From: Operations, countertop division
To: Design office
Subject: Five-axis bridge saw with waterjet

We run a chain of countertop shops and maintain our own machines. Today a slab goes from a saw to a waterjet and is set up twice. We want one machine to do both: a five-axis bridge saw that also cuts with an abrasive waterjet, over a slatted water tank. We plan on 100 machines a year.

Our largest slab is 3.8 x 2.2 m, 30 mm thick, and weighs about 700 kg. The machine must saw it from edge to edge, cut mitres to 45 degrees, and cut sink openings with the jet. We stock 406 mm blades with a 50 mm bore, and want 20 kW at the blade. We also use core bits with a G1/2 thread, which must be able to point straight down. Rapid moves across the table should reach 35 m/min. Edges that meet in a seam must match within 0.3 mm.

Each shop has 480 V three-phase, with 32 kW to spare besides the pump, air at 6 bar, and a pump that delivers 414 MPa. The doors are 3.5 m wide and 3.5 m high. Our floors allow 9 tonnes of machine without its water.

The work is two shifts a day in spray, stone slurry and garnet grit. Our own people do the repairs, so what wears must be cheap and easy to reach. One person should be able to change a blade with no tool but the arbor spanner.

Slabs are loaded from the front, which has to stay open. The machine must stop if someone walks in, and its emergency stop must follow ISO 13850.

We aim at a price of 280,000 dollars without the pump.

# The design

**What the slab and the shop ask for**

1. **Travels.** A 406 blade that goes 33 deep touches the stone 111 ahead of its axis: √(203² − 170²). A 3,800 cut therefore needs 4,022 of travel, and a 2,200 cut 2,422. X is set by a 45 degree mitre that undercuts the slab's left edge: C then stands 254 outside that edge, 1,913 + 254 = 2,167 from the middle. With 10 for the limit switch, a travel of 4,260 would end 47 short. I give X 4,360 and Y 2,850, which also leaves room for the slab's place against its stops.
2. **Depth.** The slab lies on a throwaway board of 12, which the blade scores 3 deep, so the blade never meets the steel slats. With 360 of Z, a blade worn by 20 in radius still reaches 23 below the slats' tops.
3. **Cutting force.** 20 kW at 2,000 rpm is 95 N m, or 470 N at the rim. Moving masses, not cutting, size the axes. I estimate 2,130 kg for the whole bridge, 710 kg for carriage and head, and 530 kg for what hangs on Z.

**Keeping 6.7 tonnes of water away from the rails**

4. **Separate tank.** Rails on the tank's rims would save two walls, but the tank holds 3.99 x 2.48 x 0.68 m of water, and the rails would move as it fills. The tank stands on its own ten feet between two walls, which floor ties join front and rear.
5. **Hollow walls.** Solid concrete walls of 4.05 x 1.56 x 0.3 m would weigh 4.5 t each and use up the floor's limit. Welded steel tube and sheet does not.
6. **High rails.** A gantry on floor rails would drag its legs through slurry. Here the Y rails lie 1.58 m up, under bellows.
7. **Doors.** Tank, walls and bridge travel apart. The tank is the widest, at 3.03 m over its stop store and blade probe.

**A straight bridge without a long milling machine**

8. **Beam.** It is a box of 310 x 450, with 10 mm shells, a 12 mm front and eight diaphragms. Its second moment of area is about 446 x 10⁶ mm⁴. Carriage and head (7 kN) at mid-span of 6.1 m bend it by FL³/48EI = 0.35 mm. In an upright cut the board absorbs that; in a mitre it shifts the edge, and the head's overhang also twists the beam. The controller therefore corrects Y and Z by the sag and twist measured along X.
9. **Beds.** Milling a 5.4 m beam and 4 m walls is costly at 100 a year. Rails and racks lie instead on 3 to 5 mm of steel-filled epoxy, cast against a levelled master. This serves the price.

**One drive, used three times**

10. **Racks.** A ball screw over 4 m would whip at rapid speed. A module 3 pinion with 20 teeth moves 200 per turn, so 2,000 rpm through 10:1 gives 40 m/min. Force is 9.5 x 10 x 0.95 / 0.0318 = 2.83 kN. X has one drive and Y one at each wall, which gives 4.0 and 2.7 m/s² at rated torque.
11. **Z.** A 32 x 10 ball screw gives 9.5 x 2π x 0.9 / 0.01 = 5.37 kN. The hanging 530 kg need 5.2 kN. The brake's 20 N m holds the 8.3 N m of back-driving torque. Z uses the same 2 kW servo, so the shops stock one spare for four places.

**Blade and jet on one head**

12. **One carriage.** Two carriages, each 760 wide, would need a beam 760 longer to reach the same slab, and a second Z. Instead the jet rides beside the blade on an air slide with a stroke of 190. Raised, its tip is 103 above the blade's lowest point; lowered, it is 87 below.
13. **Fork.** A one-sided arm would hang the tilting 180 kg on one bearing. A fork carries it on a reducer at the right and a ball bearing at the left. The bearing's outer ring floats, so only the reducer locates the cradle along the axis.
14. **Torques.** Even with its centre of mass 300 off the A axis, 180 kg ask for 530 N m; the drive gives 600. C is loaded most when X starts: even with the 300 kg of fork and cradle centred 300 off its axis, 4.0 m/s² ask for 360 N m of 500, and 10.6 m/s² at peak torque for 950 of 1,250. A 45 degree cut, 284 off the axis, asks for 470 x 0.284 = 134 N m. A turns 90 degrees, which points core bits down. C turns ±185.
15. **Ground plates.** Fork and cradle are screwed and dowelled from ground plates. Each can be bored alone, and a damaged one replaced together with the plates it was reamed with.

**Carrying 414 MPa past five axes**

16. **Swivels.** A coil of 6.35 tube that turns 185 degrees at 100 MPa needs E r φ/σ = 193,000 x 3.175 x 3.23 / 100 = 20 m of tube, wound round the other lines to the head and in the way whenever one is replaced. C and A each get a bought swivel. Coils remain for Z and the jet slide, and pressure hose runs in the X and Y chains.
17. **Other lines.** Cables from the wall cabinet and hoses from the supply block run through the Y, X and Z chains and down C's 70 bore; the abrasive hose bypasses the Z chain. Slack under the crown and beside the fork gives them A's 90 degrees. Blade water first cools the spindle.

**A table that is meant to be cut**

18. **Slats.** 34 loose strips of 6 x 100, rolled to a wave, stand in slotted supports. Four loose wear plates guard the floor. The slats lift out by hand, and the wear plates by hook once the supports are off.

**An open front that stops the machine**

19. Light barriers guard the front and a pull cord the rear. A stop closes the jet, opens the dump valve, and brakes blade and axes. After 0.5 s it drops contactors and brakes. The blade stops in 0.13 x 209 / 95 = 0.3 s.

**Making, at 100 a year**

- Frame, tank, beam, trays: laser-cut and bent S235 plate and sawn sections, welded and painted. Threads that must line up are drilled after welding.
- Slat supports: laser-cut, hot-dip galvanised.
- Fork, cradle, saddle: laser-cut and ground, fork and cradle also bored; dowel holes reamed in pairs.
- Blade flanges, stub axle, bearing cap: turned stainless steel.
- Head cover: thermoformed ABS, whose tools suit this volume; 3 degrees of draft.
- Guard, jet housing: aluminium sheet. Jet slide: aluminium 6061 plate and bar.
- Bought: rails, racks, gearboxes, servos, reducers, spindle, swivels, jet valve, chains, bellows, switchgear.

**Assembly and service**

1. Level the tank; lay in wear plates, supports and slats.
2. Level the walls and bolt in the ties over shims.
3. Cast the beds; fit Y rails and racks.
4. Set the bridge over its blocks, level it, pour the gap, and set the pinions' mesh with the jack screws.
5. Add carriage, ram, fork with spindle, guard and blade, then the jet slide.
6. Fit covers, mast, chains and cabinet; lay the lines; test the stop circuit; measure the beam's sag and twist along X, and enter them in the controller.

For a blade change, three star knobs release the guard's face. A central pump greases the Y and Z guides. Swivel seals, mixing tube and slats are wearing parts.

**Check against the brief**

- Slab 3.8 x 2.2 m, edge to edge: met; travels 4,360 x 2,850. The jet reaches the left edge only with the head turned.
- Sink openings by jet: to be tested on stone; the nozzle reaches the whole slab.
- 700 kg slab: met; 7 kN on the 31 slats under it is about 225 N each, with a support every 650 or less. With its share of the slats a support carries 2.2 kN; under its slots 10 x 100 is left, which sees 2,200 x 2,444 / 8 / 16,667 = 40 MPa of 235.
- 45 degree mitre in 30 mm: met, also along the edges of the largest slab. With the 10 that each limit switch takes, X reaches 2,170 each way; an undercut needs 1,913 + 254 = 2,167 at the left and 1,887 + 254 = 2,141 at the right. The front stops point outward in their holes, as Y would lack 75 at the rear if they pointed inward. Outward, they bring the slab 164 forward, which leaves 164 - 75 = 89 at the rear; in front, 1,440 of reach less 1,152 to the slab's edge and 254 from C to the cut leaves 34. The coolant cock limits mitres to slabs of about 47, an estimate.
- 406 blade, 50 bore, 20 kW: met; the arbor is 50, the guard's radius 262, and 95 N m at 2,000 rpm make 20 kW at the shaft.
- G1/2 core bits pointing down: met, with bits that stand at least 70 out of the arbor; with shorter ones the jet's splash shield would touch the slab first.
- 35 m/min across the table: met, 40 in X and Y.
- Seams within 0.3 mm: to be tested. In a mitre at mid-span the sag of 0.35 alone would be too much, so the controller corrects Y and Z by the sag and twist measured along X. A correction that is 10% off leaves 0.35 x 0.1 = 0.04 of the sag. Twist and the play of racks, gearboxes and reducers are still to be added up against the 0.3.
- 32 kW at 480 V: to be tested. Spindle 21.7 and all servos 10.4 make 32.1 at full rating, before the servos' losses and the 24 V supply; they do not reach full rating together, as the controller slows the axes when the spindle nears full load. That limit must be set so that the sum, losses included, stays below 32. The motors are for 400 V; the drives' data sheets must show that they take 480 V.
- 414 MPa, 6 bar: to be tested. Swivels, tee, jet valve, dump valve and the supply block on the wall are rated for 414 MPa. The jet valve's actuator is made for 6 bar, at which the slide's cylinder lifts with 0.6 x 1,056 = 630 N.
- 3.5 m doors: met, 3.03.
- 9 t dry: 7.3 t estimated; to be weighed.
- Blade change with the arbor spanner only: met; the star knobs turn by hand, and the spindle has an arbor lock.
- Two shifts in spray, with wearing parts cheap and easy to reach: to be tested. Slats lift out by hand, but the C swivel sits inside the ram, behind the cover. The cover's front band comes off with four screws and its cap with two; four more then free the steel strip behind them.
- Open front, stop when someone walks in, ISO 13850: stopping in time is missed, the emergency stop itself to be tested. Stop category 1 is built in, but the front beam lies 0.92 m up and misses someone who ducks, and so does the rear's cord. C also comes within 1 m of the front beam, and so the blade at 45 degrees within 0.72 m and the jet within 0.55 m, where ISO 13855 asks for 1.6 x 0.3 + 0.85 = 1.33 m even with several beams. Front and rear each need a barrier with beams at 300, 700 and 1,100, as far out as the measured stopping time asks, and closed sides from there to the walls. Still to be worked out are that distance, from the stopping time measured on the first machine; the sides' height; and the pendant's place, as its desk hangs over the line of the right side, 1.12 m up. The model below has neither these barriers nor their sides, and must not be released without them.
- 280,000 dollars: not costed; the parts list has yet to be priced. Cast beds, cut-and-welded frames, the shared drive and thermoformed covers serve it.

Weak spots:

- Lifting the head takes 97% of the Z servo's rated force. Its 530 kg are an estimate, to be weighed before release. If the head comes out heavier, Z needs a larger motor.
- With X at a buffer, A near 45 degrees and the jet toward the wall, its tube would touch the truck. The controller bars that corner, where both tools are off the table.

design.py (build123d, millimetres) builds the pieces and their assembly, and ends with product, the parts list, where each made piece names the folder of its shop programs. Part 1 of 8:

FILE: design.py
"""Five-axis bridge sawjet: a diamond blade and an abrasive waterjet on one head, over a slatted tank."""

from collections import namedtuple
from functools import cache
from math import acos, asin, atan, atan2, cos, degrees, hypot, pi, radians, sin, sqrt, tan

from build123d import *


UP, DOWN, RIGHT, LEFT, BACK, FRONT = (0, 0, 1), (0, 0, -1), (1, 0, 0), (-1, 0, 0), (0, 1, 0), (0, -1, 0)

# Metric screws (ISO 273 clearance; ISO 4762 and ISO 7380: head, head height, key)
CLEAR = {3: 3.4, 4: 4.5, 5: 5.5, 6: 6.6, 8: 9, 10: 11, 12: 13.5}
PITCH = {3: 0.5, 4: 0.7, 5: 0.8, 6: 1, 8: 1.25, 10: 1.5, 12: 1.75, 20: 2.5}
CAP_HEAD = {3: (5.5, 3, 2.5), 4: (7, 4, 3), 5: (8.5, 5, 4), 6: (10, 6, 5), 8: (13, 8, 6), 10: (16, 10, 8), 12: (18, 12, 10)}
BUTTON_HEAD = {4: (7.6, 2.2, 2.5), 5: (9.5, 2.75, 3), 6: (10.5, 3.3, 4), 8: (14, 4.4, 5)}
LOCK_NUT = {4: (7, 3.2, 5), 5: (8, 4.7, 6.2), 6: (10, 5.2, 7), 8: (13, 6.8, 9.2)}  # ISO 10511: across flats, thread, height
PLAIN_NUT, THIN_NUT = {8: (13, 6.8), 20: (30, 18)}, {10: (16, 5), 12: (18, 6)}  # ISO 4032 and ISO 4035: across flats, height
HEX_HEAD = {8: (13, 5.3)}  # ISO 4017: across flats, height
DOWEL_D, DOWEL_L, DOWEL_HOLE = 8, 24, 16  # ISO 2338, half in each piece; the depth of its blind hole
DIAMOND_W, DIAMOND_LAND, DIAMOND_PRESS, DIAMOND_PLAY = 6, 1, 0.02, 0.06  # a diamond pin is p6 on its round half and d9 over its lands
CLINCH_HOLE = 5.4  # self-clinching nut M4
LEAD_IN = 0.5  # chamfer at seats and spigots
PLAY, PILOT_PLAY, WIDE_PLAY, BLOCK_PLAY = 0.1, 0.04, 0.18, 0.15  # inside bought units; of a spigot, bored or milled; of a guide block's seals
GROMMET_T, GROMMET_LIP, WALL_PORT, HOOD_PORT, CABINET_PORT = 4, 3, (80, 80), (44, 44), (186, 40)  # clear openings

# Tank
TABLE_Z = 900  # top of rim and slats
LIFT, FOOT_THREAD, FOOT_H, FOOT_BASE, FOOT_BASE_T = 25, 20, 125, 80, 10  # tank and walls stand on levelling feet, with 12 to set each way
FOOT_BOSS, FOOT_BOSS_H, FOOT_BOSS_Y = 60, 50, 1280
TANK_X, TANK_Y, TANK_T = 1994, 1240, 6  # half the opening, and the wall
RIM_X, RIM, RIM_T = 2330, 120, 5
SKID, SKID_T, SKID_XS = 100, 6, (-1800, -900, 0, 900, 1800)
TANK_FLOOR_T, TANK_RIB, TANK_RIB_T = 8, 60, 4
RIM_GUSSET_YS, RIM_GUSSET_Z = (-800, 0, 800), 300
SKID_Z, SKID_TOP = LIFT + SKID / 2, LIFT + SKID
TANK_OUT_X, TANK_OUT_Y, TANK_BOTTOM = TANK_X + TANK_T, TANK_Y + TANK_T, SKID_TOP + TANK_FLOOR_T
WEAR_PLATES, WEAR_W, WEAR_L, WEAR_T, WEAR_PITCH = 4, 990, 2340, 6, 992
RIM_Y = TANK_OUT_Y + RIM
SLATS, SLAT_PITCH, SLAT_Y = 34, 69.5, 23
SLAT_T, SLAT_H, SLAT_X = 6, 100, 1975
WAVE, WAVE_RISE, WAVE_ANGLE, WAVE_R = 1300, 32, 10.9, 1660
CREST_XS, TROUGH_XS = (-WAVE, 0, WAVE), (-1920, -WAVE / 2, WAVE / 2, 1920)
SUPPORT_T, SUPPORT_H, SUPPORT_TOP, SUPPORT_SLOT, SUPPORT_ADJUST = 10, 170, 870, 10, 5
LUG_W, LUG_D, LUG_H, LUG_TOP, LUG_SCREW_IN, LUG_SCREW_Z = 60, 30, 150, 890, 18, 790
LEDGE_XS, LEDGE_L, LEDGE, LEDGE_T, LEDGE_HOLE_X, LEDGE_HOLE_OUT = (-1760, -1110, -460, 190, 840), 290, 75, 6, 65, 58
FENCE_X, FENCE_Y, FENCE_W, FENCE_L, FENCE_T, FENCE_PITCH, FENCE_HOLE_X, FENCE_SCREW_X = -2030, -295, 80, 950, 20, 115, 10, -20
RIM_HOLE_X, RIM_HOLE_YS, RIM_HOLE_SPAN, RIM_SLOT_AT, RIM_SLOT = 2085, (-825, 255), 30, (2110, 1180), (60, 6)
STOP_BAR, STOP_BAR_T, STOP_W, STOP_H, STOP_T, STOP_SHORT, STOP_LONG = 80, 4, 130, 100, 12, 200, 310
STOP_PIN, STOP_PIN_L, STOP_PIN_OUT, STOP_PIN_HOLE, STOP_PIN_SPAN = 12, 28, 18, 12.5, 36  # two pins hold each stop in a pair of holes
SHORT_PIN_Y, LONG_PIN_Y = -82, -60  # from the bar's middle
LONG_STOP_X, LONG_STOP_Y = FENCE_X + FENCE_HOLE_X + LONG_PIN_Y, FENCE_Y - 3.5 * FENCE_PITCH
STORE_X, STORE_Z, STORE_W, STORE_D, STORE_PITCH, STORE_T = -1590, 660, 490, 200, 160, 5
DRAIN_Y, DRAIN_Z, DRAIN_X, PIPE_D, PIPE_T = -130, TANK_BOTTOM + 20, 2535, 33.7, 3.2  # pipe DN25
SLUDGE_Y, SLUDGE_Z, SLUDGE_L, SLUDGE_D, SLUDGE_T, SLUDGE_THREAD = 400, TANK_BOTTOM + 60, 120, 114.3, 5.4, 113.03  # pipe DN100, thread R4
RINSE_X, RINSE_OUT, RINSE_Z, RINSE_CLAMP_XS, RINSE_SCREW_RISE = 2100, 30, 825, (-1960, -1100, 1100, 1960), 38
FLUSH_Y, FLUSH_Z, FLUSH_L = 870, 610, 80
OVERFLOW_Y, OVERFLOW_Z, OVERFLOW_L, OVERFLOW_D, OVERFLOW_T = -500, 840, 120, 60.3, 3.6  # DN50 passes the 29 L/min of blade and jet
RINSE_HOSE_Y, PROBE_X, PROBE_Z, PROBE_SPAN = 1530, 1735, 860, 190

# Walls, from the machine's middle; the left one is the right one's mirror image
WALL_X, WALL_FRONT, WALL_BACK, WALL_TOP = 3050, -1450, 2600, 1560
TOP_W, TOP_H, SILL, POST, WALL_T = 300, 200, 150, 100, 8
TIE_Y, POST_YS = 1400, (-470, 470, 2550)
ANCHOR_T, ANCHOR_Y, SKIN_T, SKIN_L, SKIN_LAP, WALL_END_T = 15, 1320, 5, 3950, 40, 12
ANCHOR_TOP, ANCHOR_FEET = LIFT + ANCHOR_T, [(-40, 40), (SILL + 35, 145)]
WALL_MID, WALL_OUT, SILL_TOP = (WALL_FRONT + WALL_BACK) / 2, WALL_X + POST, ANCHOR_TOP + SILL
SKIN_X = WALL_OUT + SKIN_T
TIE_W, TIE_H, TIE_T, TIE_Z = 150, 100, 6, 105
TIE_SHIM_T = 4  # picked at erection, to bring the walls to the bridge's span
TIE_END = WALL_X - TIE_SHIM_T
TIE_POST_T = 12  # one diameter of thread for the tie's screws
TIE_FLANGE_T, TIE_SCREW_ZS, KNEE_TOP, KNEE_OUT, KNEE_SIDE = 12, (250, 450, 650, 850), 880, 200, -55
TREAD_X, TREAD_L, TREAD_W, TREAD_T, TREAD_SIDE = 2335, 870, 50, 3, 35
WING_Z, WING_BAR, WING_BAR_T, WING_TIP, WING_TOP, WING_KNEE, WING_T, WING_FOOT_T = 875, 50, 3, -2530, 1210, -1890, 4, 10
WING_SCREWS = [(80, z) for z in (830, 1020, 1210)]  # from the wall's inner face, and above the floor
WING_CAP_W, WING_CAP_L, WING_CAP_T = 62, 160, 3
WING_ROOT = WALL_FRONT - WALL_END_T - WING_FOOT_T
BARRIER_Y, BARRIER_L, BARRIER_W, BARRIER_T, BARRIER_SPAN, CORD_Y, CORD_Z = -2450, 360, 100, 5, 290, 2565, 1000
CORD_SWITCH_SPAN, CORD_SWITCH_H, CORD_EYE_H = 110, 70, 30
BED_X, BED_Y, BED_W, BED_L, BED_T = 2995, 580, 190, 3900, 20
BED_TOP = WALL_TOP + BED_T

# The mill is too short to face walls, beam and ram. Their rails, racks and trucks lie on steel-filled epoxy that is cast on bare metal against a levelled master
RESIN_T, RACK_RESIN_T, RESIN_LIP = 3, 5, 5

# Profile rails to ISO 12090: rail, screws and block
RAIL_45 = dict(size=45, kg_m=10.4, block_g=3600, w=45, h=38, waist=33, pitch=105, screw=12, hole=14, head=20, sink=17, top=70, gap=9.5, block_w=86, block_l=171, steel=129, along=80, across=60, thread=10, deep=17)
RAIL_35 = dict(size=35, kg_m=6.3, block_g=1450, w=34, h=29, waist=25, pitch=80, screw=8, hole=9, head=14, sink=12, top=55, gap=7.5, block_w=70, block_l=112.4, steel=80, along=50, across=50, thread=8, deep=12)
RAIL_20 = dict(size=20, kg_m=2.2, block_g=300, w=20, h=17.5, waist=14.6, pitch=60, screw=5, hole=6, head=9.5, sink=8.5, top=30, gap=4.6, block_w=44, block_l=77.5, steel=50.5, along=36, across=32, thread=5, deep=6)

# Rack drive, the same on both walls and on the beam
MODULE, TEETH, TOOTH_PITCH, BACKLASH = 3, 20, 10, 0.4
HELIX = acos(pi * MODULE / TOOTH_PITCH)
FLANK = atan(tan(radians(20)) / cos(HELIX))
PINION_R = TEETH * TOOTH_PITCH / (2 * pi)
RACK, RACK_PITCH, RACK_HOLE, RACK_SINK = 29, 250, 15, 9
DRIVE_PLATE, DRIVE_PLATE_T, DRIVE_PATTERN, DRIVE_HOLE, DRIVE_ADJUST, DRIVE_SHIFT = (116, 184), 20, (70, 152), 108, 13, 8
JACK_X, JACK_Y, JACK_T, JACK_W, JACK_SCREW_L = -73, -25, 15, 30, 40  # the lug whose screw sets the mesh
GEARBOX_D, GEARBOX_L, GEARBOX_FLANGE, GEARBOX_PILOT, GEARBOX_PCD, GEARBOX_RATIO, GEARBOX_SINK = 100, 125, 104, 90, 120, 10, 11
GEARBOX_SHAFT, GEARBOX_SHAFT_L, GEARBOX_SHOULDER = 32, 58, 30  # the shoulder stands so far out from the mounting face
SLIDE_T = 20  # truck, carriage and ram plates
RACK_DROP = 71  # from under the drive plate to the rack's underside
RACK_SEAT_W, Y_RACK_SEAT_T, X_RACK_SEAT_T = 30, 20, 35
HUB_D, HUB_TOP, END_WASHER_D, END_WASHER_T = 52, DRIVE_PLATE_T - GEARBOX_SHOULDER, 44, 4
PINION_FOOT = HUB_TOP - GEARBOX_SHAFT_L - 1  # the pinion stands proud of the shaft, so that the end screw clamps it to the shoulder
DOG_L, DOG_T, DOG_H, DOG_LEAD = 120, 10, 60, 10  # a dog at each end trips the axis' switch so far ahead of the buffer

# Servos: flange, pilot, bolt circle, keyed shaft
SERVO_130, SERVO_100 = (130, 110, 145, 22), (100, 95, 115, 19)
SERVO_SHAFT_L, SERVO_FLANGE_T, SERVO_PLUG, SERVO_PLUG_BACK = 45, 12, 30, 60
SERVO_L, SMALL_SERVO_L = 215, 185

# Y axis
Y_TRAVEL, RAIL_X, Y_RAIL_Y, Y_RAIL_L = 2850, 3050, 590, 3820  # rails and racks run on 115 or more past the buffers' first touch
Y_RACK_X, Y_RACK_Y, Y_RACK_L = 2930, 535, 3100
Y_BLOCK_YS, TRUCK_FRONT, TRUCK_BACK, APRON_T, APRON_Z = (1740, 2300), 1590, 2420, 6, 1644
Y_RAIL_Z = BED_TOP + RESIN_T
TRUCK_Z = Y_RAIL_Z + RAIL_45["top"] + RESIN_T
TRUCK_TOP, TRUCK_IN, TRUCK_NECK, TRUCK_OUT = TRUCK_Z + SLIDE_T, 2690, 2850, 3125
Y_BELLOWS_X, Y_BELLOWS_W, Y_BELLOWS_H, Y_FLANK, Y_PLEATS, Y_BELLOWS_TOP = 2985, 300, 218, 36, 52, 1800  # 104 flanks of cloth make 3744, for a span of 3000
FABRIC_T, BELLOWS_FRAME_T, BELLOWS_END_T, BUFFER_D, BUFFER_L, Y_BUFFER_Z = 0.5, 6, 15, 63, 150, 1700
Y_FRONT_END, Y_BACK_END = TRUCK_FRONT - Y_TRAVEL - BUFFER_L, TRUCK_BACK + BUFFER_L
Y_SWITCH_X, Y_SWITCH_Y = Y_RACK_X + RACK_SEAT_W + DOG_T / 2, 2150
SKIRT_XS, SKIRT_T, SKIRT_GAP = (TRUCK_NECK + 2, TRUCK_OUT - 2), 3, 5
Y_GREASE_YS, GREASE_HOLE, X_GREASE_AT = (1815, 2225), 8, (345, 50)  # over the blocks' end caps

# Bridge
BEAM_X, BEAM_Y, BEAM_Z, BEAM_W, BEAM_H = 2710, 1800, 2175, 310, 450  # half length, front face, middle height
BEAM_T, BEAM_FACE_T, BEAM_BEND, BEAM_END_T = 10, 12, 15, 20
DIAPHRAGM_XS, DIAPHRAGM_T, PLUG_L, PLUG_W, PLUG_Y = (325, 975, 1625, 2275), 15, 100, 12, 135
BEAM_BACK, BEAM_MID, BEAM_CABLE_Z = BEAM_Y + BEAM_W, BEAM_Y + BEAM_W / 2, 2070
HOOD_X, HOOD_Z, HOOD_T, HOOD_FOOT, HOOD_SCREW_XS, HOOD_CABLE_X = 2985, 2198, 2, 1860, (2770, 2950), 2765
PEDESTAL_T, TRUCK_RIB_T, TRUCK_RIB_TOP = 15, 12, 1850
SEAT_T, RAIL_SEAT_W = 20, 70  # drawn flat bar
TRAY_Y, TRAY_Z, TRAY_W, TRAY_LIP, TRAY_T, TRAY_LEFT, TRAY_RIGHT = 2290, 2220, 222, 28, 3, -2000, 2080
TRAY_WINDOW_XS, TRAY_WINDOW, TRAY_ARM_XS, ARM_T = (-1218, -604), (414, 128), (-1625, -325, 325, 1625), 10
TRAY_JOINT = TRAY_ARM_XS[1]  # the tray's two lengths are butted on an arm
TRAY_HOLE, TRAY_HOLE_X, TRAY_HOLE_SPAN, RAMP_HOLE_ROWS = 12, -1576, 140, ((440, (-64, 0, 64)), (740, (-88, -30, 30, 88)))  # for cable ties; a row's way up the ramp, and its places across
RAMP_X, RAMP_END, RAMP_T, RAMP_STRUT_X, TURN_X, TURN_BACK, TURN_H = 2830, 3320, 4, 2905, 3080, 2510, 75
KEEPER, KEEPER_H, KEEPER_SPAN = (50, 20), 32, 32  # blocks under turn cover and mast cap, which keep the cables down
TURN_KEEPERS, MAST_KEEPER = [(2972, TRAY_Y - 48), (2972, TRAY_Y + 115), (3265, TRAY_Y)], (25, 2343)
FITTING_Z, FITTING_T, FITTING_LEFT, FITTING_RIGHT = 2350, 8, 560, 2290
REGULATOR_X, WATER_VALVE_XS, GREASE_PUMP_X = 950, (780, 1080), 2105
REGULATOR_SPAN, WATER_VALVE_SPAN, GREASE_PUMP_SPAN = 90, 80, 310

# X axis and carriage; the carriage's origin is the middle of its base plate's front
CARRIAGE_X, CARRIAGE_Z, CARRIAGE_W, CARRIAGE_H = -120, 2190, 760, 410
X_RAIL_Y = BEAM_Y - SEAT_T - RESIN_T
POCKET, POCKET_R, POCKET_DEPTH = (190, 88), 12, 2  # the blocks' seats, milled in the welded carriage
CARRIAGE_HOLDS = [(-110, z) for z in (-150, 150)]  # holes that hold it on the mill
CARRIAGE_Y = X_RAIL_Y - RAIL_45["top"] + POCKET_DEPTH - SLIDE_T
X_REACH = BEAM_X - BUFFER_L - CARRIAGE_W / 2
X_RAIL_L, X_RAIL_RISE, X_BLOCK, X_RACK_Z, X_RACK_L = 5290, 115, 250, 2168, 4600  # rails and rack run on 120 or more past the buffers' first touch
X_DRIVE, X_SWITCH, Z_SWITCH, SWITCH_L, SWITCH_GAP = 275, (-250, 58), (65, 0), 82, 2
X_BELLOWS_W, X_BELLOWS_H, X_FLANK, X_PLEATS, X_BELLOWS_Y = 400, 166, 45, 60, 1798  # 120 flanks of cloth make 5400, for a span of 4510
X_BUFFER_AT = (1712, CARRIAGE_Z + 20)
CARRIAGE_SIDE_T, CARRIAGE_TOP_T, CARRIAGE_FRONT, CARRIAGE_BACK = 10, 10, -58, 105
CARRIAGE_TOP = CARRIAGE_Z + CARRIAGE_H / 2 + CARRIAGE_TOP_T
PAD_X, PAD_W, PAD_D, PAD_L, PAD_SCREW_ZS = 160, 40, 48, 300, (-120, -40, 40, 120)
SADDLE_W, SADDLE_H, SADDLE_T = 360, 400, 19.5  # ground from 20
FEEDER_AT, FEEDER_PCD, FEEDER_H, FEEDER_DROP, IO_BOX_AT = (-300, -135), 96, 230, 60, (-250, 30)
IO_BOX, IO_BOX_H, IO_BOX_T, IO_BOX_FEET, IO_LID_SCREWS = (150, 110), 55, 3, 170, (136, 96)
IO_GLAND_XS, IO_BUS_X, IO_SAFE_X, IO_GLAND_Z = (-36, -12, 12, 36), 0, -30, 18
BOARD, BOARD_T, BOARD_R, BOARD_SCREWS, BOARD_HOLE, BOARD_RISE = (110, 70), 1.6, 3, (100, 60), 3.2, 11
MAST_X, MAST_W, MAST_T, MAST_WEB_T, MAST_SCREWS = 228, 156, 6, 10, [(x, y) for x in (165, 290) for y in (-10, 60)]
MAST_FOOT, MAST_HEEL, MAST_KNEE, MAST_NECK, MAST_END = 1660, 1785, (1940, 2530), 2165, 2400
GAUGE_X, GAUGE_Y, GAUGE_Z, GAUGE_D, GAUGE_PCD, GAUGE_PANEL = 480, 2170, 3010, 196, 178, 310  # EN 837, size 160
TEE_AT, TEE, TEE_T, TEE_SCREWS = (-145, 120), 44, 26, 28  # on the gauge's panel
HOLDER_UP, HOLDER_W, HOLDER_L, HOLDER_FOOT, HOLDER_GAP, HOLDER_T = 350, 84, 64, 14, 44, 10  # the hose holder, so far up the mast's slope

# Energy chains: width, height, link pitch, bend radius
X_CHAIN, Y_CHAIN, Z_CHAIN = (200, 60, 90, 475), (200, 60, 85, 350), (86, 50, 42, 105)
CHAIN_WALL, CHAIN_RIB, CHAIN_PIN, CHAIN_END, CHAIN_BRACKET_T, CHAIN_SPARE = 2, 8, 14, 60, 8, 15
X_CHAIN_FIXED, X_CHAIN_MOVING = 2070, 90
Y_CHAIN_X, Y_TRAY_Z, Y_CHAIN_FIXED, Y_CHAIN_MOVING = 3210, 1870, 2480, 2150
X_LOOP = X_CHAIN_MOVING - CHAIN_END - CHAIN_SPARE - (X_REACH + CARRIAGE_X) / 2
Y_LOOP = Y_CHAIN_MOVING - CHAIN_END - CHAIN_SPARE - Y_TRAVEL / 2
Y_TRAY_FRONT, Y_TRAY_BACK, Y_TRAY_WINDOW_Y, Y_TRAY_ARM_YS = -1040, 2500, 1250, (-1030, 930, 1750, 2300)
Y_TRAY_JOINT = Y_TRAY_ARM_YS[1]
Z_CHAIN_X, Z_CHAIN_Y, Z_LOOP, Z_CHAIN_FIXED, Z_CHAIN_MOVING, Z_POST_T, Z_ARM_T = 284, 1480, 2815, 2500, 2740, 6, 5
X_CHAIN_LOW = TRAY_Z + X_CHAIN[1] / 2
X_CHAIN_HIGH = X_CHAIN_LOW + 2 * X_CHAIN[3]
Y_CHAIN_LOW = Y_TRAY_Z + Y_CHAIN[1] / 2
Y_CHAIN_HIGH = Y_CHAIN_LOW + 2 * Y_CHAIN[3]
MAST_TOP, RAMP_TOP = X_CHAIN_HIGH - X_CHAIN[1] / 2, Y_CHAIN_HIGH - Y_CHAIN[1] / 2

# Z axis and ram; the ram's origin is the C axis on top of its foot
Z_TRAVEL, C_AXIS_Y, RAM_Z = 360, 1400, 1965  # a blade worn down to its core still goes 23 below the slats' tops
RAM_W, RAM_H, RAM_SIDE_T, RAM_FRONT, RAM_TOP_FRONT = 300, 805, 15, -150, -70
SADDLE_Y = CARRIAGE_Y - PAD_D - SADDLE_T
RAM_BACK = SADDLE_Y - RAIL_35["top"] - RESIN_T - C_AXIS_Y
RAM_TOP = RAM_H + SLIDE_T
Z_RAIL_X, Z_RAIL_Z, Z_RAIL_L, Z_BLOCK = 100, 405, 790, 140
Z_BUFFER_D, Z_BUFFER_L, Z_WINDOW = 20, 15, (24, 45)
Z_BELLOWS_W, Z_BELLOWS_H, Z_FLANK, Z_PLEATS, Z_BELLOWS_Y, Z_BELLOWS_IN = 310, 66, 22, 12, RAM_BACK + 1.5, 30  # 24 flanks of cloth make 528, for a span of 400
PAN_T, PAN_SCREW_X, COLLAR_SCREW_X, COLLAR_SCREW_UP = 3, 100, 40, 13
SADDLE_FOOT = CARRIAGE_Z - SADDLE_H / 2 - RAM_Z
COLLAR_Z = SADDLE_FOOT - 2 * PAN_T
BALL_SCREW_Y, BALL_SCREW_D, BALL_SCREW_LEAD, BALL_SCREW_FOOT, BALL_SCREW_SHOULDER = 95, 32, 10, 300, 790
JOURNAL_D, JOURNAL_L, DRIVE_END_D, DRIVE_END_L = 25, 75, 19, 30
NUT_D, NUT_L, NUT_FLANGE, NUT_FLANGE_T, NUT_PCD = 50, 90, 80, 12, 65  # DIN 69051
NUT_BRACKET_W, NUT_BRACKET_H, NUT_BRACKET_TOP, NUT_BRACKET_SCREWS = 80, 60, 405, (50, 32)
SUPPORT_PILOT, SUPPORT_PCD, SUPPORT_FLANGE, SUPPORT_FLANGE_T = 63, 80, 80, 27  # fixed support FK25
PILLAR_D, PILLAR_L, PILLAR_X, PILLAR_Y, Z_MOTOR_PLATE = 25, 110, 78, 45, (186, 140)
COUPLING_D, COUPLING_L, COUPLING_Z = 55, 62, 868
Z_MOTOR_Z = RAM_TOP + PILLAR_L + SLIDE_T
Z_BUFFER_Y = RAM_BACK - SLIDE_T / 2 - BALL_SCREW_Y
RAM_TOP_SCREWS = [(s * (RAM_W - RAM_SIDE_T) / 2, y) for s in (-1, 1) for y in (-45, 30, 105)]
RAM_CABLE_AT, RAM_CABLE_D, RAM_RISER_AT, RAM_HOSE_AT, RAM_HOSE_D = (-25, 695), 60, (100, -25), (0, 260), 50

# Head cover, about the ram's origin
COVER_X, COVER_T, COVER_BACK, COVER_FOOT, COVER_EDGE, COVER_DRAFT = 174, 4, 218, -30, 40, 3
COVER_LINE = [(85, 1200), (-110, 1015), (-250, 800)]  # the shoulder's corners, from the top down
COVER_RADII = (90, 300, 300)
BAND_X, BAND_GAP, BAND_EDGE, BAND_DRAFT, BAND_CORNER = 89, 1, 22, 3, 60
BAND_FRONT, BAND_TOP, BAND_RIDGE, BAND_DEPTH, BAND_SEAM, BAND_SEAM_ANGLE = -280, 1235, 61, 90, 815, 36
STANDOFF_L, STANDOFFS, ARM_STANDOFFS = 20, [(-100, 80), (100, 80), (100, 450)], [(-15, 770), (50, 770)]
SPINE_W, SPINE_T, SPINE_SCREW_X, SPINE_FOOT_Y, SPINE_TOP_Y, BAND_SCREW_ZS, STAY_Y, STAY_SCREW = 80, 6, 25, -137, -50, (60, 680), -175, 50
SLEEVE_FLANGE_T = 1.5  # the cover's screws clamp steel sleeves, and leave the plastic unloaded

# C and A reducers
C_PILOT, C_FLANGE, C_PCD, C_ANGLES, C_FLANGE_T = 200, 250, 228, (0, 45, 135, 180, 225, 315), 20
C_OUTPUT, C_OUTPUT_PCD, C_SPIGOT, C_BORE, C_DROP, C_MOTOR_Y, C_MOTOR_Z, C_RATIO, C_RANGE = 170, 135, 100, 70, 45, -100, 110, 160, 185
A_PILOT, A_FLANGE, A_PCD, A_FLANGE_T, A_OUTPUT, A_OUTPUT_PCD, A_SPIGOT, A_MOTOR, A_RATIO, A_RANGE = 140, 184, 164, 18, 110, 82, 50, 230, 160, 90

# Head; its origin is the C axis at the arbor's height
ARBOR_Z, A_Y, A_Z = 1420, 230, 60
CROWN_TOP = RAM_Z - C_DROP - ARBOR_Z
# Fork and cradle are screwed and dowelled together from ground plates, each bored and edged in one set-up: welded, they would not go on the mill
FORK_X, FORK_T, FORK_GAP, FORK_R, CROWN_FRONT = 220, 24.5, 5, 110, -110
FORK_SCREW_YS, FORK_DOWEL_YS = (-140, -70, 20, 90), (-105, 55)  # from the A axis
FORK_RIB_W, FORK_RIB_T, FORK_RIB_Z, RIB_SCREW_XS, RIB_SCREW_ZS = 75, 20, 170, (20, 55), (200, 330)
CRADLE_X, CRADLE_T, CRADLE_FRONT, CRADLE_BACK, CRADLE_FOOT, NOSE_T = 110, 19.5, 113, 620, -40, 15
CRADLE_SCREW_YS, CRADLE_DOWEL_YS, NOSE_SCREW_ZS, CRADLE_HOLD_YS = (150, 290, 430, 590), (180, 510), (-20, 25, 70), (420, 570)
CRADLE_MID = CRADLE_X - CRADLE_T / 2
LEG_IN, LEG_OUT, NOSE_Y = CRADLE_X + FORK_GAP, CRADLE_X + FORK_GAP + FORK_T, CRADLE_FRONT - NOSE_T
BEARING_D, BEARING_OD, BEARING_W, BEARING_PRESS, BEARING_PLAY, BEARING_ROOM = 50, 90, 20, 0.02, 0.02, 1  # ball bearing 6210; the reducer alone locates the cradle
STUB_SPIGOT_L, STUB_FLANGE_T, STUB_SHOULDER, STUB_SHOULDER_L, CAP_SHOULDER, CAP_RELIEF = 3, 15, 58, 5, 82, 2
CAP_PILOT_L = FORK_GAP + FORK_T - STUB_FLANGE_T - STUB_SHOULDER_L
SPINDLE_W, SPINDLE_FOOT, SPINDLE_TOP, SPINDLE_NOSE, TERMINAL_Y = 150, -75, 115, 100, 470
SPINDLE_SCREWS = [(x, y) for x in (-55, 55) for y in (160, 400)]
SPINDLE_DOWELS, WATER_OUT, WATER_IN, WATER_PORT_D, WATER_PORT_TOP = [(0, 160), (0, 400)], (55, 235), (55, 325), 20, 150
ARBOR_D, ARBOR_THREAD, ARBOR_NUT_T, ARBOR_BORE = 50, 48, 18, 8  # blade bore 50
BLADE_D, BLADE_T, BLADE_Y, BLADE_SEGMENTS = 406, 3, 44, 26
FLANGE_D, FLANGE_T, FLANGE_RIM, FLANGE_LAND, FLANGE_RECESS = 200, 20, 8, 20, 1
GUARD_R, GUARD_RISE, GUARD_FOOT, GUARD_TAIL, GUARD_TAIL_H, GUARD_W, GUARD_T = 262, 10, -45, -405, 32, 100, 4
GUARD_SCREWS = [(x, z) for x in (-68, 68) for z in (-25, 85)]
GUARD_POST, GUARD_POSTS = 25, [(0, 244), (234, -20), (-345, -22)]
FLAP_X, FLAP_W, FLAP_H, FLAP_T, FLAP_SCREW_Z, FLAP_SPAN, FLAP_STRIP_T = -360, 160, 145, 4, -78, 120, 3
FLAP_TAIL, FLAP_STRIP_H, FLAP_STRIP_NOSE = 62, 36, 30  # flap and strip turn round the guard's tail
COOLANT_X, COOLANT_Z, COOLANT_SPAN, COOLANT_SPREAD = 284, 80, 30, 16

JET_PARK = 30  # what slides is drawn about a point so far above the arbor: parked, the nozzle clears a 60 slab in a 45 degree cut
JET_STROKE, NOZZLE_X, NOZZLE_Y, NOZZLE_TIP = 190, 445, 30, -130
JET_LEFT, JET_RIGHT, JET_TOP, JET_SHEET, JET_STRIP_W = 305, 474, 490, 2, 36
JET_SPACER_X, JET_SPACER_W, JET_SPACER_T, JET_SCREW_ZS, JET_ARM_TOP = 275, 50, 25, (-20, 150, 200), 220
JET_BASE_Y, JET_BASE_T, JET_BASE_FOOT = CRADLE_FRONT + JET_SPACER_T, 15, -60
JET_RAIL_X, JET_RAIL_Z, JET_RAIL_L, JET_BLOCK_ZS = 435, 124, 360, (150, 230)
JET_BAR_W, JET_BAR_T, JET_BAR_TOP, JET_BAR_SINK, JET_PLATE_T, JET_COVER_ZS = 70, 30, 440, 10, 12, (330, 420)
JET_BAR_Y = JET_BASE_Y - RAIL_20["top"] - JET_BAR_T
CYLINDER_X, CYLINDER_Y, CYLINDER_E, CYLINDER_TG, CYLINDER_WH, CYLINDER_CAP = 345, 110, 54, 38, 27, 15  # ISO 21287, bore 40, rod 20 longer
CYLINDER_L = 3 * CYLINDER_CAP + JET_STROKE
CYLINDER_Z = JET_PARK + JET_PLATE_T + CYLINDER_WH
JET_BASE_TOP = CYLINDER_Z + CYLINDER_L
CYLINDER_PORT_ZS = (CYLINDER_Z + CYLINDER_CAP / 2, JET_BASE_TOP - CYLINDER_CAP / 2)
SHIELD_W, SHIELD_T, SHIELD_Z, SHIELD_TOP, SHIELD_SCREW_Z = 124, 5, -43, 118, 35
VALVE_Z, VALVE_H, VALVE_SPAN, ISLAND_X, ISLAND_Z, ISLAND_SPAN = 92, 48, 28, 365, 170, 110
JET_VALVE_W, JET_VALVE_FRONT, ACTUATOR_D, ACTUATOR_H, ABRASIVE_Z, COOLANT_TIP_Z = 40, 10, 80, 92, -22, -95
INLET_Y, INLET_OUT, WHIP_X, WHIP_SLEEVE = -10, 24, 640, 10  # the valve's elbow, and the sleeved tube that arches down to it
COLLAR_D, COLLAR_FOOT, COLLAR_H = 44, -95, 15  # the nozzle's spray collar

# Cable lanes across the X and Y chains, and each cable's diameter
WATER_HOSE = 22  # bore 16: 25 L/min lose about 2 of the 3 bar in hose, valves, jacket and nozzles
LANES = {"right Y": (-83, 12), "left Y": (-70, 12), "abrasive": (-57, 12), "bus": (-46.5, 8), "safe": (-39.5, 5), "air": (-32.5, 8), "X": (-22, 12), "Z": (-9.5, 12), "A": (3, 12),
         "C": (15.5, 12), "spindle": (31, 18), "water": (51.5, WATER_HOSE), "pressure": (69, 12), "right home": (78.5, 5), "left home": (84.5, 5), "grease": (-68, 4)}
SHELF_LANE_X, SHELF_CABLE_Z, HOSE_Y = 3260, 702, 1070
FIXED_TUBE, WHIP_TUBE, TUBE_BEND = 9.53, 6.35, 5  # pressure tube 3/8 and 1/4 inch, bent to five diameters
# The pressure line crosses C and A in a swivel on each axis; a clamped 3/8 inch tube turns its stem
SWIVEL_D, SWIVEL_L, SWIVEL_FLANGE_L, SWIVEL_FLANGE_T, SWIVEL_SPAN, SWIVEL_PILOT, SWIVEL_BORE = 40, 60, 134, 10, 110, 16, 3.2
SWIVEL_PORT_Z, SWIVEL_PORT_OUT, STEM_END, STEM_HEX, TUBE_GLAND, TUBE_GLAND_L = 28, 32, 96, 27, 20.6, 12  # to the ends of the glands
FORK_TUBE_X, FORK_TUBE_Y, STEM_LOOP_OUT = -LEG_OUT - A_FLANGE_T - SWIVEL_PORT_Z, 130, 163  # down the left leg, and out from the bearing cap
CROSS_TUBE_Y, LEFT_BEND_XS, CROSS_COUPLING_X, RIGHT_BEND_XS = 109, (-150, -100, -55), 30, (95, 180, 230)  # across the cradle, between the guard and each leg of the fork
TWIST_Z = 590  # from this height in the ram the other lines hang straight down, round the tube on the C axis
# Going down, each slide shortens a coil of the tube, as it would a spring: the whole stroke twists the wall by 100 MPa (Z) and 90 MPa (jet)
SLIDE_COIL_R, Z_COIL_AT, Z_COIL_ZS, Z_COIL_TURNS, JET_COIL_AT, JET_COIL_ZS, JET_COIL_TURNS = 100, (0, 36), (45, 570), 14, (420, 305), (180, 485), 8.5
JET_LEAD_Y = 245  # behind the valve island the tube drops from its clamp to the jet coil's foot, so that the turns stay apart with the slide down
CLAMP, CLAMP_H, CLAMP_SPAN = (37, 30), 27, 20  # DIN 3015
DECK_CLAMP_AT, BASE_CLAMP_X, BASE_CLAMP_Z, HOUSING_CLAMP_Y = (120, 80), 275, 240, 118
CROWN_CLAMP_AT, CRADLE_CLAMP_AT = (FORK_TUBE_X, FORK_TUBE_Y / 2), (-25, 133)

# Cabinet, hose reel and pendant
CABINET_Y, CABINET_Z, CABINET_L, CABINET_H, CABINET_D, CABINET_OUT, CABINET_T, CABINET_LIP = -50, 950, 1900, 1200, 240, 265, 2, 35
BAY_Y, BAY, GEAR_PLATE, GEAR_PLATE_T = CABINET_L / 4, (856, 1120), (840, 1100), 8  # two bays, each with its door and gear plate
CABINET_SCREWS = [(s * BAY_Y + y, z) for s in (-1, 1) for y in (-390, 390) for z in (-480, 350)]
DOOR_T, DOOR_GAP, DOOR_SCREW_Y, DOOR_SCREW_Z = 3, 4, 456, 586
DOOR_PIN_Z, DOOR_PIN_D, DOOR_PIN_HEAD, DOOR_PIN_NECK, DOOR_PIN_HOLE, DOOR_HANDLE_Y = 400, 8, 12, 8, 13, 300  # an unscrewed door hangs behind two pins' heads
DOOR_DROP = (DOOR_PIN_HOLE - DOOR_PIN_D) / 2 - 0.3
GASKET_W, GASKET_H, GASKET_LAND, BOSS_H = 10, 8, 4, 5.5  # the doors seat on bosses, and squeeze the foam by 31%
FRAME_X = CABINET_D + CABINET_T
DOOR_X = FRAME_X + BOSS_H
ISOLATOR_AT, ISOLATOR_CUT, ISOLATOR_SCREWS, ISOLATOR_L, GLAND_AT, GLAND_HOLE = (90, -20), 70, 86, 130, (90, -170), 40.5
EARTH_Z, EARTH_STUD_L, SHELL_EARTH_AT, TANK_EARTH_AT, WALL_EARTH_AT = -400, 14, (0, -500), (1150, 500), (3203, 960)
SHELF_X, SHELF_Z, SHELF_FRONT, SHELF_BACK, RISER_Y = 3270, 690, 905, 2540, 2630
FAN_AT, FAN_CUT, FAN_SCREWS, FAN_BEZEL_T = (130, 340), 177, 190, 8
CABINET_PORT_AT = (SHELF_X - SKIN_X - 10, SHELF_Z + 10 - CABINET_Z)
MANIFOLD_Y, MANIFOLD_Z, MANIFOLD_SPAN, DUMP_OUT, DUMP_D, DUMP_L = 1050, 540, 100, 35, 50, 140
REEL_Y, REEL_Z, REEL_D, REEL_W, REEL_SPAN = 1335, 1150, 330, 260, 370
PIVOT_X, PIVOT_Y, PIVOT_Z, PIVOT_OUT, PIVOT_PLATE_T, PIVOT_SCREWS = 3425, -1280, 1460, 63, 12, (130, 100)
SWING_D, SWING_T, SWING_Z, SWING_L, SWING_ANGLE, SWING_SOCKET, SWING_RANGE = 48.3, 4, 1715, 1125, 4.5, 45, (-5, 80)
KNUCKLE_D, KNUCKLE_DROP, KNUCKLE_BORE, SOCKET_L, SOCKET_T, PIVOT_FLANGE_T = 90, 51, 36, 60, 10, 10
PENDANT_Z, PENDANT_TURN, PENDANT_RANGE = 1650, -42, (-30, 90)
PENDANT_PCD, PENDANT_BOSS, PENDANT_BOSS_T, PENDANT_PORT = 112, 134, 8, 44
PENDANT_W, PENDANT_D, PENDANT_H, PENDANT_LEAN, PENDANT_T, DESK_W, DESK_OUT = 630, 160, 500, 13, 2, 700, 405
SCREEN, SCREEN_AT, SCREEN_BEZEL, HANDLE_X, HANDLE_SPAN = (400, 280), 190, 20, 265, 160
STOP_BUTTON_AT, BUTTON_XS, BUTTON_AT, BUTTON_HOLE = (-250, 420), (-120, -40, 40, 120), 420, 22.5  # IEC 60947-5-1
# Switchgear in the cabinet: width, height, depth, and each copy's middle (along the wall, up) from the cabinet's
GEAR = {
    "Servo drive": (80, 280, 200, [(y, 150) for y in (820, 730, 640, 550, 460, 370)]),
    "Spindle inverter": (220, 400, 205, [(190, 100)]),
    "Brake resistor": (80, 250, 100, [(340, -400)]),
    "Controller": (160, 220, 120, [(-250, 180)]),
    "Safety relay": (45, 110, 115, [(-420, 180)]),
    "Power supply": (60, 130, 115, [(-530, 180)]),
    "Contactor": (90, 130, 130, [(-250, -120), (-380, -120)]),
    "Fuse block": (110, 130, 100, [(-580, -120)]),
    "Main breaker": (110, 170, 100, [(-720, -120)]),
    "Earth bar": (300, 50, 60, [(-BAY_Y, EARTH_Z)]),
}
GEAR_EAR, GEAR_EAR_T = 12, 2.5


# ---------------------------------------------------------------- drawing aids

def level(z=0):
    """Sketch plane (x, y) that extrudes upward."""
    return Plane.XY.offset(z)


def side(x=0):
    """Sketch plane (y, z) that extrudes to the right."""
    return Plane.YZ.offset(x)


def front(y=0):
    """Sketch plane (x, z) that extrudes to the front."""
    return Plane.XZ.offset(-y)


def grid(a, b, at=(0, 0)):
    """Four points, a by b apart."""
    return [(at[0] + i * a / 2, at[1] + j * b / 2) for i in (-1, 1) for j in (-1, 1)]


def ring(d, angles, at=(0, 0)):
    """Points on a bolt circle, at the given angles or so many evenly."""
    angles = [(k + 0.5) * 360 / angles for k in range(angles)] if isinstance(angles, int) else angles
    return [(at[0] + d / 2 * cos(radians(a)), at[1] + d / 2 * sin(radians(a))) for a in angles]


def row(length, pitch, at=0):
    """As many places as a length takes at a pitch, about its middle."""
    count = int((length - 20) // pitch) + 1
    return [at + (k - (count - 1) / 2) * pitch for k in range(count)]


def panel(x0, x1, y0, y1, r=0, mode=Mode.ADD):
    """A rectangle between limits, in the open sketch."""
    with Locations(((x0 + x1) / 2, (y0 + y1) / 2)):
        RectangleRounded(abs(x1 - x0), abs(y1 - y0), r, mode=mode) if r else Rectangle(abs(x1 - x0), abs(y1 - y0), mode=mode)


def outline(*corners, mode=Mode.ADD):
    """A polygon in the open sketch, whichever way round its corners go."""
    area = sum(a[0] * b[1] - b[0] * a[1] for a, b in zip(corners, corners[1:] + corners[:1]))
    Polygon(*(corners if area > 0 else corners[::-1]), align=None, mode=mode)


def holes(d, points):
    """Round holes in the open sketch."""
    with Locations(*points):
        Circle(d / 2, mode=Mode.SUBTRACT)


def port(size, at=(0, 0), grow=GROMMET_T, mode=Mode.SUBTRACT):
    """The hole that a grommet with a clear opening of this size sits in, in the open sketch."""
    with Locations(at):
        Circle(size[0] / 2 + grow, mode=mode) if size[0] == size[1] else RectangleRounded(size[0] + 2 * grow, size[1] + 2 * grow, 8 + grow, mode=mode)


def hollow_section(w, h, wall):
    """A cold-formed hollow section to EN 10219, in the open sketch."""
    RectangleRounded(w, h, 2 * wall)
    RectangleRounded(w - 2 * wall, h - 2 * wall, wall, mode=Mode.SUBTRACT)


def block(x0, x1, y0, y1, z0, z1, mode=Mode.ADD):
    """A box between limits, in the open part."""
    with Locations(((x0 + x1) / 2, (y0 + y1) / 2, (z0 + z1) / 2)):
        Box(abs(x1 - x0), abs(y1 - y0), abs(z1 - z0), mode=mode)


def rods(d, way, length, points, mode=Mode.ADD):
    """Cylinders from points along a way, in the open part."""
    with Locations(*[Plane(p, z_dir=way) for p in points]):
        Cylinder(d / 2, length, align=(Align.CENTER, Align.CENTER, Align.MIN), mode=mode)


def drill(d, way, depth, points):
    rods(d, way, depth, points, Mode.SUBTRACT)


def disc(d, z0, z1, at=(0, 0), mode=Mode.ADD):
    """An upright cylinder between two heights, in the open part."""
    rods(d, UP, z1 - z0, [(*at, z0)], mode)


def bore(d, z0, z1, at=(0, 0)):
    disc(d, z0, z1, at, Mode.SUBTRACT)


def turned(*profile, mode=Mode.ADD):
    """An outline (radius, z) revolved about z, in the open part."""
    with BuildSketch(front(), mode=Mode.PRIVATE) as section:
        outline(*profile)
    revolve(section.sketch, axis=Axis.Z, mode=mode)


def hexagon(across, z0, z1, mode=Mode.ADD):
    """An upright hexagon between two heights, in the open part."""
    with BuildSketch(level(z0), mode=Mode.PRIVATE) as section:
        RegularPolygon(across / 2, 6, major_radius=False)
    extrude(section.sketch, amount=z1 - z0, mode=mode)


def at_z(points, z):
    return [(x, y, z) for x, y in points]


def at_y(points, y):
    return [(x, y, z) for x, z in points]


def at_x(points, x):
    return [(x, y, z) for y, z in points]


def corners_of(points, radii):
    """Each corner of a polyline as an arc: start, middle and end, each with its heading."""
    points = [Vector(p) for p in points]
    for a, b, c, r in zip(points, points[1:], points[2:], radii):
        u, v = (b - a).normalized(), (c - b).normalized()
        half = radians(u.get_angle(v)) / 2
        yield (b - u * r * tan(half), u), (b + (v - u) * r * tan(half / 2) / (2 * cos(half)), (u + v).normalized()), (b + v * r * tan(half), v)


def folded(points, t, r):
    """The section of a bent sheet, in the open sketch: points on its middle, r inside each bend."""
    radii = [v + t / 2 for v in (r if isinstance(r, tuple) else [r] * len(points))]
    first, second, before, last = (Vector(p) for p in (*points[:2], *points[-2:]))
    path = [(first, (second - first).normalized()), *(s for arc in corners_of(points, radii) for s in arc), (last, (last - before).normalized())]
    left, right = ([p + Vector(-u.Y, u.X) * s * t / 2 for p, u in path] for s in (1, -1))
    edges = [Edge.make_line(left[0], right[0]), Edge.make_line(left[-1], right[-1])]
    for skin in (left, right):
        edges += [Edge.make_line(*skin[k:k + 2]) for k in range(0, len(skin), 3)]
        edges += [Edge.make_three_point_arc(*skin[k:k + 3]) for k in range(1, len(skin) - 1, 3)]
    face = Face(Wire(edges))
    add(face if face.normal_at().Z > 0 else -face)


def rounded(points, radii):
    """A closed outline whose inner corners are rounded, in the open sketch."""
    path = [Vector(points[0]), *(p for arc in corners_of(points, radii) for p, _ in arc), Vector(points[-1])]
    edges = [Edge.make_line(*path[k:k + 2]) for k in range(0, len(path), 3)]
    edges += [Edge.make_three_point_arc(*path[k:k + 3]) for k in range(1, len(path) - 1, 3)]
    face = Face(Wire([*edges, Edge.make_line(path[-1], path[0])]))
    add(face if face.normal_at().Z > 0 else -face)


def block_screws(rail, centres, upright=False):
    """The four screws of each guide block; the rail runs along the first coordinate, or upright along the second."""
    size = (rail["across"], rail["along"]) if upright else (rail["along"], rail["across"])
    return [p for at in centres for p in grid(*size, at)]


def bellows_screws(w, h):
    """The two screws of a bellows' end frame: across, and from its open side."""
    return [(s * (w / 2 - 20), h - 20) for s in (-1, 1)]


def chain_screws(chain, at):
    """The two screws of a chain's end bracket, across the chain."""
    return [at - chain[0] / 2 + 20, at + chain[0] / 2 - 20]


def pin_pair(at):
    """A stop's two pins, or their holes, about a place."""
    return [at - STOP_PIN_SPAN / 2, at + STOP_PIN_SPAN / 2]


Y_FRAME_SCREWS = [(x, Y_BELLOWS_TOP - Y_BELLOWS_H + z) for x, z in bellows_screws(Y_BELLOWS_W, Y_BELLOWS_H)]
X_FRAME_SCREWS = [(X_BELLOWS_Y - y, CARRIAGE_Z + z) for z, y in bellows_screws(X_BELLOWS_W, X_BELLOWS_H)]
SLAT_YS = [SLAT_Y + (k - (SLATS - 1) / 2) * SLAT_PITCH for k in range(SLATS)]
FENCE_SCREW_YS, FENCE_HOLE_YS = row(FENCE_L, FENCE_PITCH)[1::3], row(FENCE_L - FENCE_PITCH, FENCE_PITCH)
PINION_X, PINION_Z = Y_RACK_X - PINION_R, X_RACK_Z + PINION_R
DRIVE_SCREWS = grid(*DRIVE_PATTERN)
X_BLOCKS, Z_BLOCKS = grid(2 * X_BLOCK, 2 * X_RAIL_RISE), grid(2 * Z_RAIL_X, 2 * Z_BLOCK)
X_POCKETS = [(x, z - (POCKET[1] - RAIL_45["block_w"]) / 2 if z > 0 else z) for x, z in X_BLOCKS]  # the carriage hangs on its upper blocks by their pockets' walls
COLLAR_SCREWS = [(s * COLLAR_SCREW_X, COLLAR_SCREW_UP - SADDLE_H / 2) for s in (-1, 1)]
PAN_SCREWS = [(s * PAN_SCREW_X, RAM_BACK - SLIDE_T / 2) for s in (-1, 1)]
CHEEK_X = LEG_IN + FORK_T / 2
FORK_SCREWS = [(s * x, A_Y + y) for s in (1, -1) for x, y in [*((CHEEK_X, y) for y in FORK_SCREW_YS), *((LEG_OUT + x, 0) for x in RIB_SCREW_XS)]]
FORK_DOWELS = [(s * CHEEK_X, A_Y + y) for s in (1, -1) for y in FORK_DOWEL_YS]

TOP_SCREWS, TOP_DOWELS, NOSE_SCREWS = ([(s * CRADLE_MID, v) for s in (1, -1) for v in places] for places in (CRADLE_SCREW_YS, CRADLE_DOWEL_YS, NOSE_SCREW_ZS))
A_SCREWS, A_DOWELS, C_DOWELS = ring(A_OUTPUT_PCD, (0, 60, 120, 180, 240, 300)), ring(A_OUTPUT_PCD, (270,)), ring(C_OUTPUT_PCD, (0,))
BASE_CLAMP_SCREWS = [(BASE_CLAMP_X, BASE_CLAMP_Z + s * CLAMP_SPAN / 2) for s in (-1, 1)]
DOOR_PINS, DOOR_HANDLE_SCREWS = [(s * DOOR_SCREW_Y, DOOR_PIN_Z) for s in (-1, 1)], grid(2 * DOOR_HANDLE_Y, HANDLE_SPAN)
NUT_SCREWS = grid(*NUT_BRACKET_SCREWS, (0, RAM_Z + NUT_BRACKET_TOP - NUT_BRACKET_H / 2 - CARRIAGE_Z))
PILLARS = grid(2 * PILLAR_X, 2 * PILLAR_Y, (0, BALL_SCREW_Y))
JET_BLOCK_SCREWS = block_screws(RAIL_20, [(JET_RAIL_X, z) for z in JET_BLOCK_ZS], True)
VALVE_SCREWS = [(NOZZLE_X + s * VALVE_SPAN / 2, VALVE_Z - VALVE_H / 3) for s in (-1, 1)]
SHIELD_SCREWS = [(JET_RAIL_X + s * 25, SHIELD_SCREW_Z) for s in (-1, 1)]
JET_FOOT_SCREWS = [(JET_RAIL_X + s * 10, JET_BAR_Y + JET_BAR_T / 2) for s in (-1, 1)]
JET_HEAD_SCREWS = [(CYLINDER_X + s * 20, JET_BASE_Y + JET_BASE_T / 2) for s in (-1, 1)]
FLAP_SCREWS = [(FLAP_X + s * FLAP_SPAN / 2, FLAP_SCREW_Z) for s in (-1, 1)]
COOLANT_SCREWS = [(COOLANT_X, COOLANT_Z + s * COOLANT_SPAN / 2) for s in (-1, 1)]
ISLAND_SCREWS = [(ISLAND_X + s * ISLAND_SPAN / 2, ISLAND_Z) for s in (-1, 1)]
FITTING_SCREW_XS = [x + s * span / 2 for x, span in [(REGULATOR_X, REGULATOR_SPAN), (GREASE_PUMP_X, GREASE_PUMP_SPAN), *((x, WATER_VALVE_SPAN) for x in WATER_VALVE_XS)] for s in (-1, 1)]
GEAR_SCREWS = [(y, z + s * (h / 2 + GEAR_EAR)) for w, h, d, places in GEAR.values() for y, z in places for s in (-1, 1)]
DOOR_SCREWS = [*grid(2 * DOOR_SCREW_Y, 2 * DOOR_SCREW_Z), *grid(2 * DOOR_SCREW_Y, 2 * DOOR_SCREW_Z / 3), (0, -DOOR_SCREW_Z), (0, DOOR_SCREW_Z)]
ARM_SCREW_Y, ARM_LOCK_Y = -SWING_SOCKET - SOCKET_L / 4, -SWING_SOCKET - 3 * SOCKET_L / 4
SCREEN_SCREWS = grid(SCREEN[0] + SCREEN_BEZEL, SCREEN[1] + SCREEN_BEZEL, (0, -SCREEN_AT))
HANDLE_SCREWS = grid(2 * HANDLE_X, HANDLE_SPAN, (0, -SCREEN_AT))
BUTTONS = [(x, -BUTTON_AT) for x in BUTTON_XS]
PENDANT_SCREWS = ring(PENDANT_PCD, (0, 90, 180, 270))
PENDANT_SHIFT = PENDANT_H * tan(radians(PENDANT_LEAN))


# ---------------------------------------------------------------- tank

def make_tank_skid():
    with BuildPart() as skid:
        with BuildSketch(front()):
            hollow_section(SKID, SKID, SKID_T)
        extrude(amount=TANK_OUT_Y + TANK_RIB + 10, both=True)
    return skid.part


def make_foot_boss():
    with BuildPart() as boss:
        with BuildSketch():
            Rectangle(FOOT_BOSS, FOOT_BOSS)
            holes(FOOT_THREAD, [(0, 0)])
        extrude(amount=FOOT_BOSS_H / 2, both=True)
    return boss.part


def make_tank_floor():
    with BuildPart() as floor:
        with BuildSketch():
            Rectangle(2 * TANK_OUT_X, TANK_OUT_Y)
        extrude(amount=TANK_FLOOR_T)
    return floor.part


def make_wear_plate():
    """Lies loose on the floor and takes what is left of the jet; it is renewed before it is holed"""
    with BuildPart() as plate:
        with BuildSketch():
            RectangleRounded(WEAR_W, WEAR_L, 10)
            holes(30, grid(WEAR_W - 200, WEAR_L - 60))  # for lifting hooks
        extrude(amount=WEAR_T)
    return plate.part


def make_tank_side():
    with BuildPart() as wall:
        with BuildSketch(front()):
            panel(-TANK_OUT_X, TANK_OUT_X, 0, TABLE_Z - TANK_BOTTOM)
        extrude(amount=TANK_T / 2, both=True)
    return wall.part


def make_tank_end(drain=False):
    with BuildPart() as wall:
        with BuildSketch(side()):
            panel(-TANK_Y, TANK_Y, 0, TABLE_Z - TANK_BOTTOM)
            holes(PIPE_D - 2 * PIPE_T, [(FLUSH_Y, FLUSH_Z - TANK_BOTTOM)])
            if drain:
                holes(PIPE_D - 2 * PIPE_T, [(DRAIN_Y, DRAIN_Z - TANK_BOTTOM)])
                holes(OVERFLOW_D - 2 * OVERFLOW_T, [(OVERFLOW_Y, OVERFLOW_Z - TANK_BOTTOM)])
                holes(SLUDGE_D - 2 * SLUDGE_T, [(SLUDGE_Y, SLUDGE_Z - TANK_BOTTOM)])
        extrude(amount=TANK_T / 2, both=True)
    return wall.part


def make_drain_end():
    return make_tank_end(drain=True)


def make_tank_rib():
    with BuildPart() as rib:
        with BuildSketch():
            hollow_section(TANK_RIB, TANK_RIB, TANK_RIB_T)
        extrude(amount=TABLE_Z - RIM - SKID_TOP)
    return rib.part


def make_front_rim():
    with BuildPart() as rim:
        with BuildSketch(side()):
            hollow_section(RIM, RIM, RIM_T)
        extrude(amount=TANK_OUT_X, both=True)
    return rim.part


def make_rear_rim():
    middle = TABLE_Z - RIM / 2
    with BuildPart() as rim:
        add(make_front_rim())
        drill(5, FRONT, RIM_T, [(x, RIM / 2, RINSE_Z + RINSE_SCREW_RISE - middle) for x in RINSE_CLAMP_XS])
        drill(5, FRONT, RIM_T, [(PROBE_X + s * PROBE_SPAN / 2, RIM / 2, PROBE_Z - middle) for s in (-1, 1)])
    return rim.part


def make_side_rim(fence=False):
    half, middle, out = (RIM_X - TANK_OUT_X - RIM_T) / 2, (RIM_X + TANK_OUT_X) / 2, -1 if fence else 1
    with BuildPart() as rim:
        with BuildSketch(front()):
            folded([(-half, -RIM), (-half, -RIM_T / 2), (half, -RIM_T / 2), (half, -RIM)], RIM_T, RIM_T)
        extrude(amount=RIM_Y - TANK_T, both=True)
        with BuildSketch():
            with Locations(*[(out * (RIM_SLOT_AT[0] - middle), s * RIM_SLOT_AT[1]) for s in (-1, 1)]):
                SlotOverall(*RIM_SLOT, rotation=90)
            with Locations(*[(out * (RIM_HOLE_X - middle), y + s * RIM_HOLE_SPAN / 2) for y in RIM_HOLE_YS for s in (-1, 1)]):
                Circle(RIM_SLOT[1] / 2)
        extrude(amount=-RIM_T, mode=Mode.SUBTRACT)
        if fence:
            drill(CLEAR[8], DOWN, RIM_T, [(FENCE_X + FENCE_SCREW_X + middle, FENCE_Y + y, 0) for y in FENCE_SCREW_YS])
        else:
            with BuildSketch(side(-half)):
                with Locations((OVERFLOW_Y, OVERFLOW_Z - TABLE_Z - RIM / 2)):
                    SlotCenterToCenter(RIM, OVERFLOW_D + 4, rotation=90)  # straddles the overflow
            extrude(amount=RIM_T / 2, both=True, mode=Mode.SUBTRACT)
    return rim.part


def make_fence_rim():
    return make_side_rim(fence=True)


def make_rim_cap():
    with BuildPart() as cap:
        with BuildSketch(front()):
            RectangleRounded(RIM_X - TANK_OUT_X, RIM, RIM_T)
        extrude(amount=TANK_T / 2, both=True)
    return cap.part


def make_rim_gusset():
    out, top = RIM_X - TANK_OUT_X, TABLE_Z - RIM - RIM_GUSSET_Z
    with BuildPart() as gusset:
        with BuildSketch(front()):
            outline((0, 0), (20, 0), (out, top - 20), (out, top), (0, top))
            panel(RIM_T, out - RIM_T, top - 20, top + RIM - RIM_T, 2 * RIM_T)  # stands up inside the rim
        extrude(amount=TANK_T / 2, both=True)
    return gusset.part


def make_support_lug():
    with BuildPart() as lug:
        with BuildSketch():
            Rectangle(LUG_W, LUG_D)
        extrude(amount=-LUG_H)
        drill(10, RIGHT, LUG_W, [(-LUG_W / 2, LUG_D / 2 - LUG_SCREW_IN, LUG_SCREW_Z - LUG_TOP)])
    return lug.part


def make_slat_support(shift):
    """The slots of neighbouring supports are staggered, and hold the slats' wave."""
    with BuildPart() as support:
        with BuildSketch(side()):
            panel(-TANK_Y + 2, TANK_Y - 2, -SUPPORT_H, 0)
            with Locations(*[(y + shift, 0) for y in SLAT_YS]):
                Rectangle(SUPPORT_SLOT, 2 * (SUPPORT_TOP - TABLE_Z + SLAT_H), mode=Mode.SUBTRACT)
            with Locations(*[(s * (TANK_Y - LUG_SCREW_IN), LUG_SCREW_Z - SUPPORT_TOP) for s in (-1, 1)]):
                SlotCenterToCenter(2 * SUPPORT_ADJUST, CLEAR[10], rotation=90, mode=Mode.SUBTRACT)  # to level each support
        extrude(amount=SUPPORT_T / 2, both=True)
    return support.part


def make_crest_support():
    return make_slat_support(WAVE_RISE)


def make_trough_support():
    return make_slat_support(-WAVE_RISE)
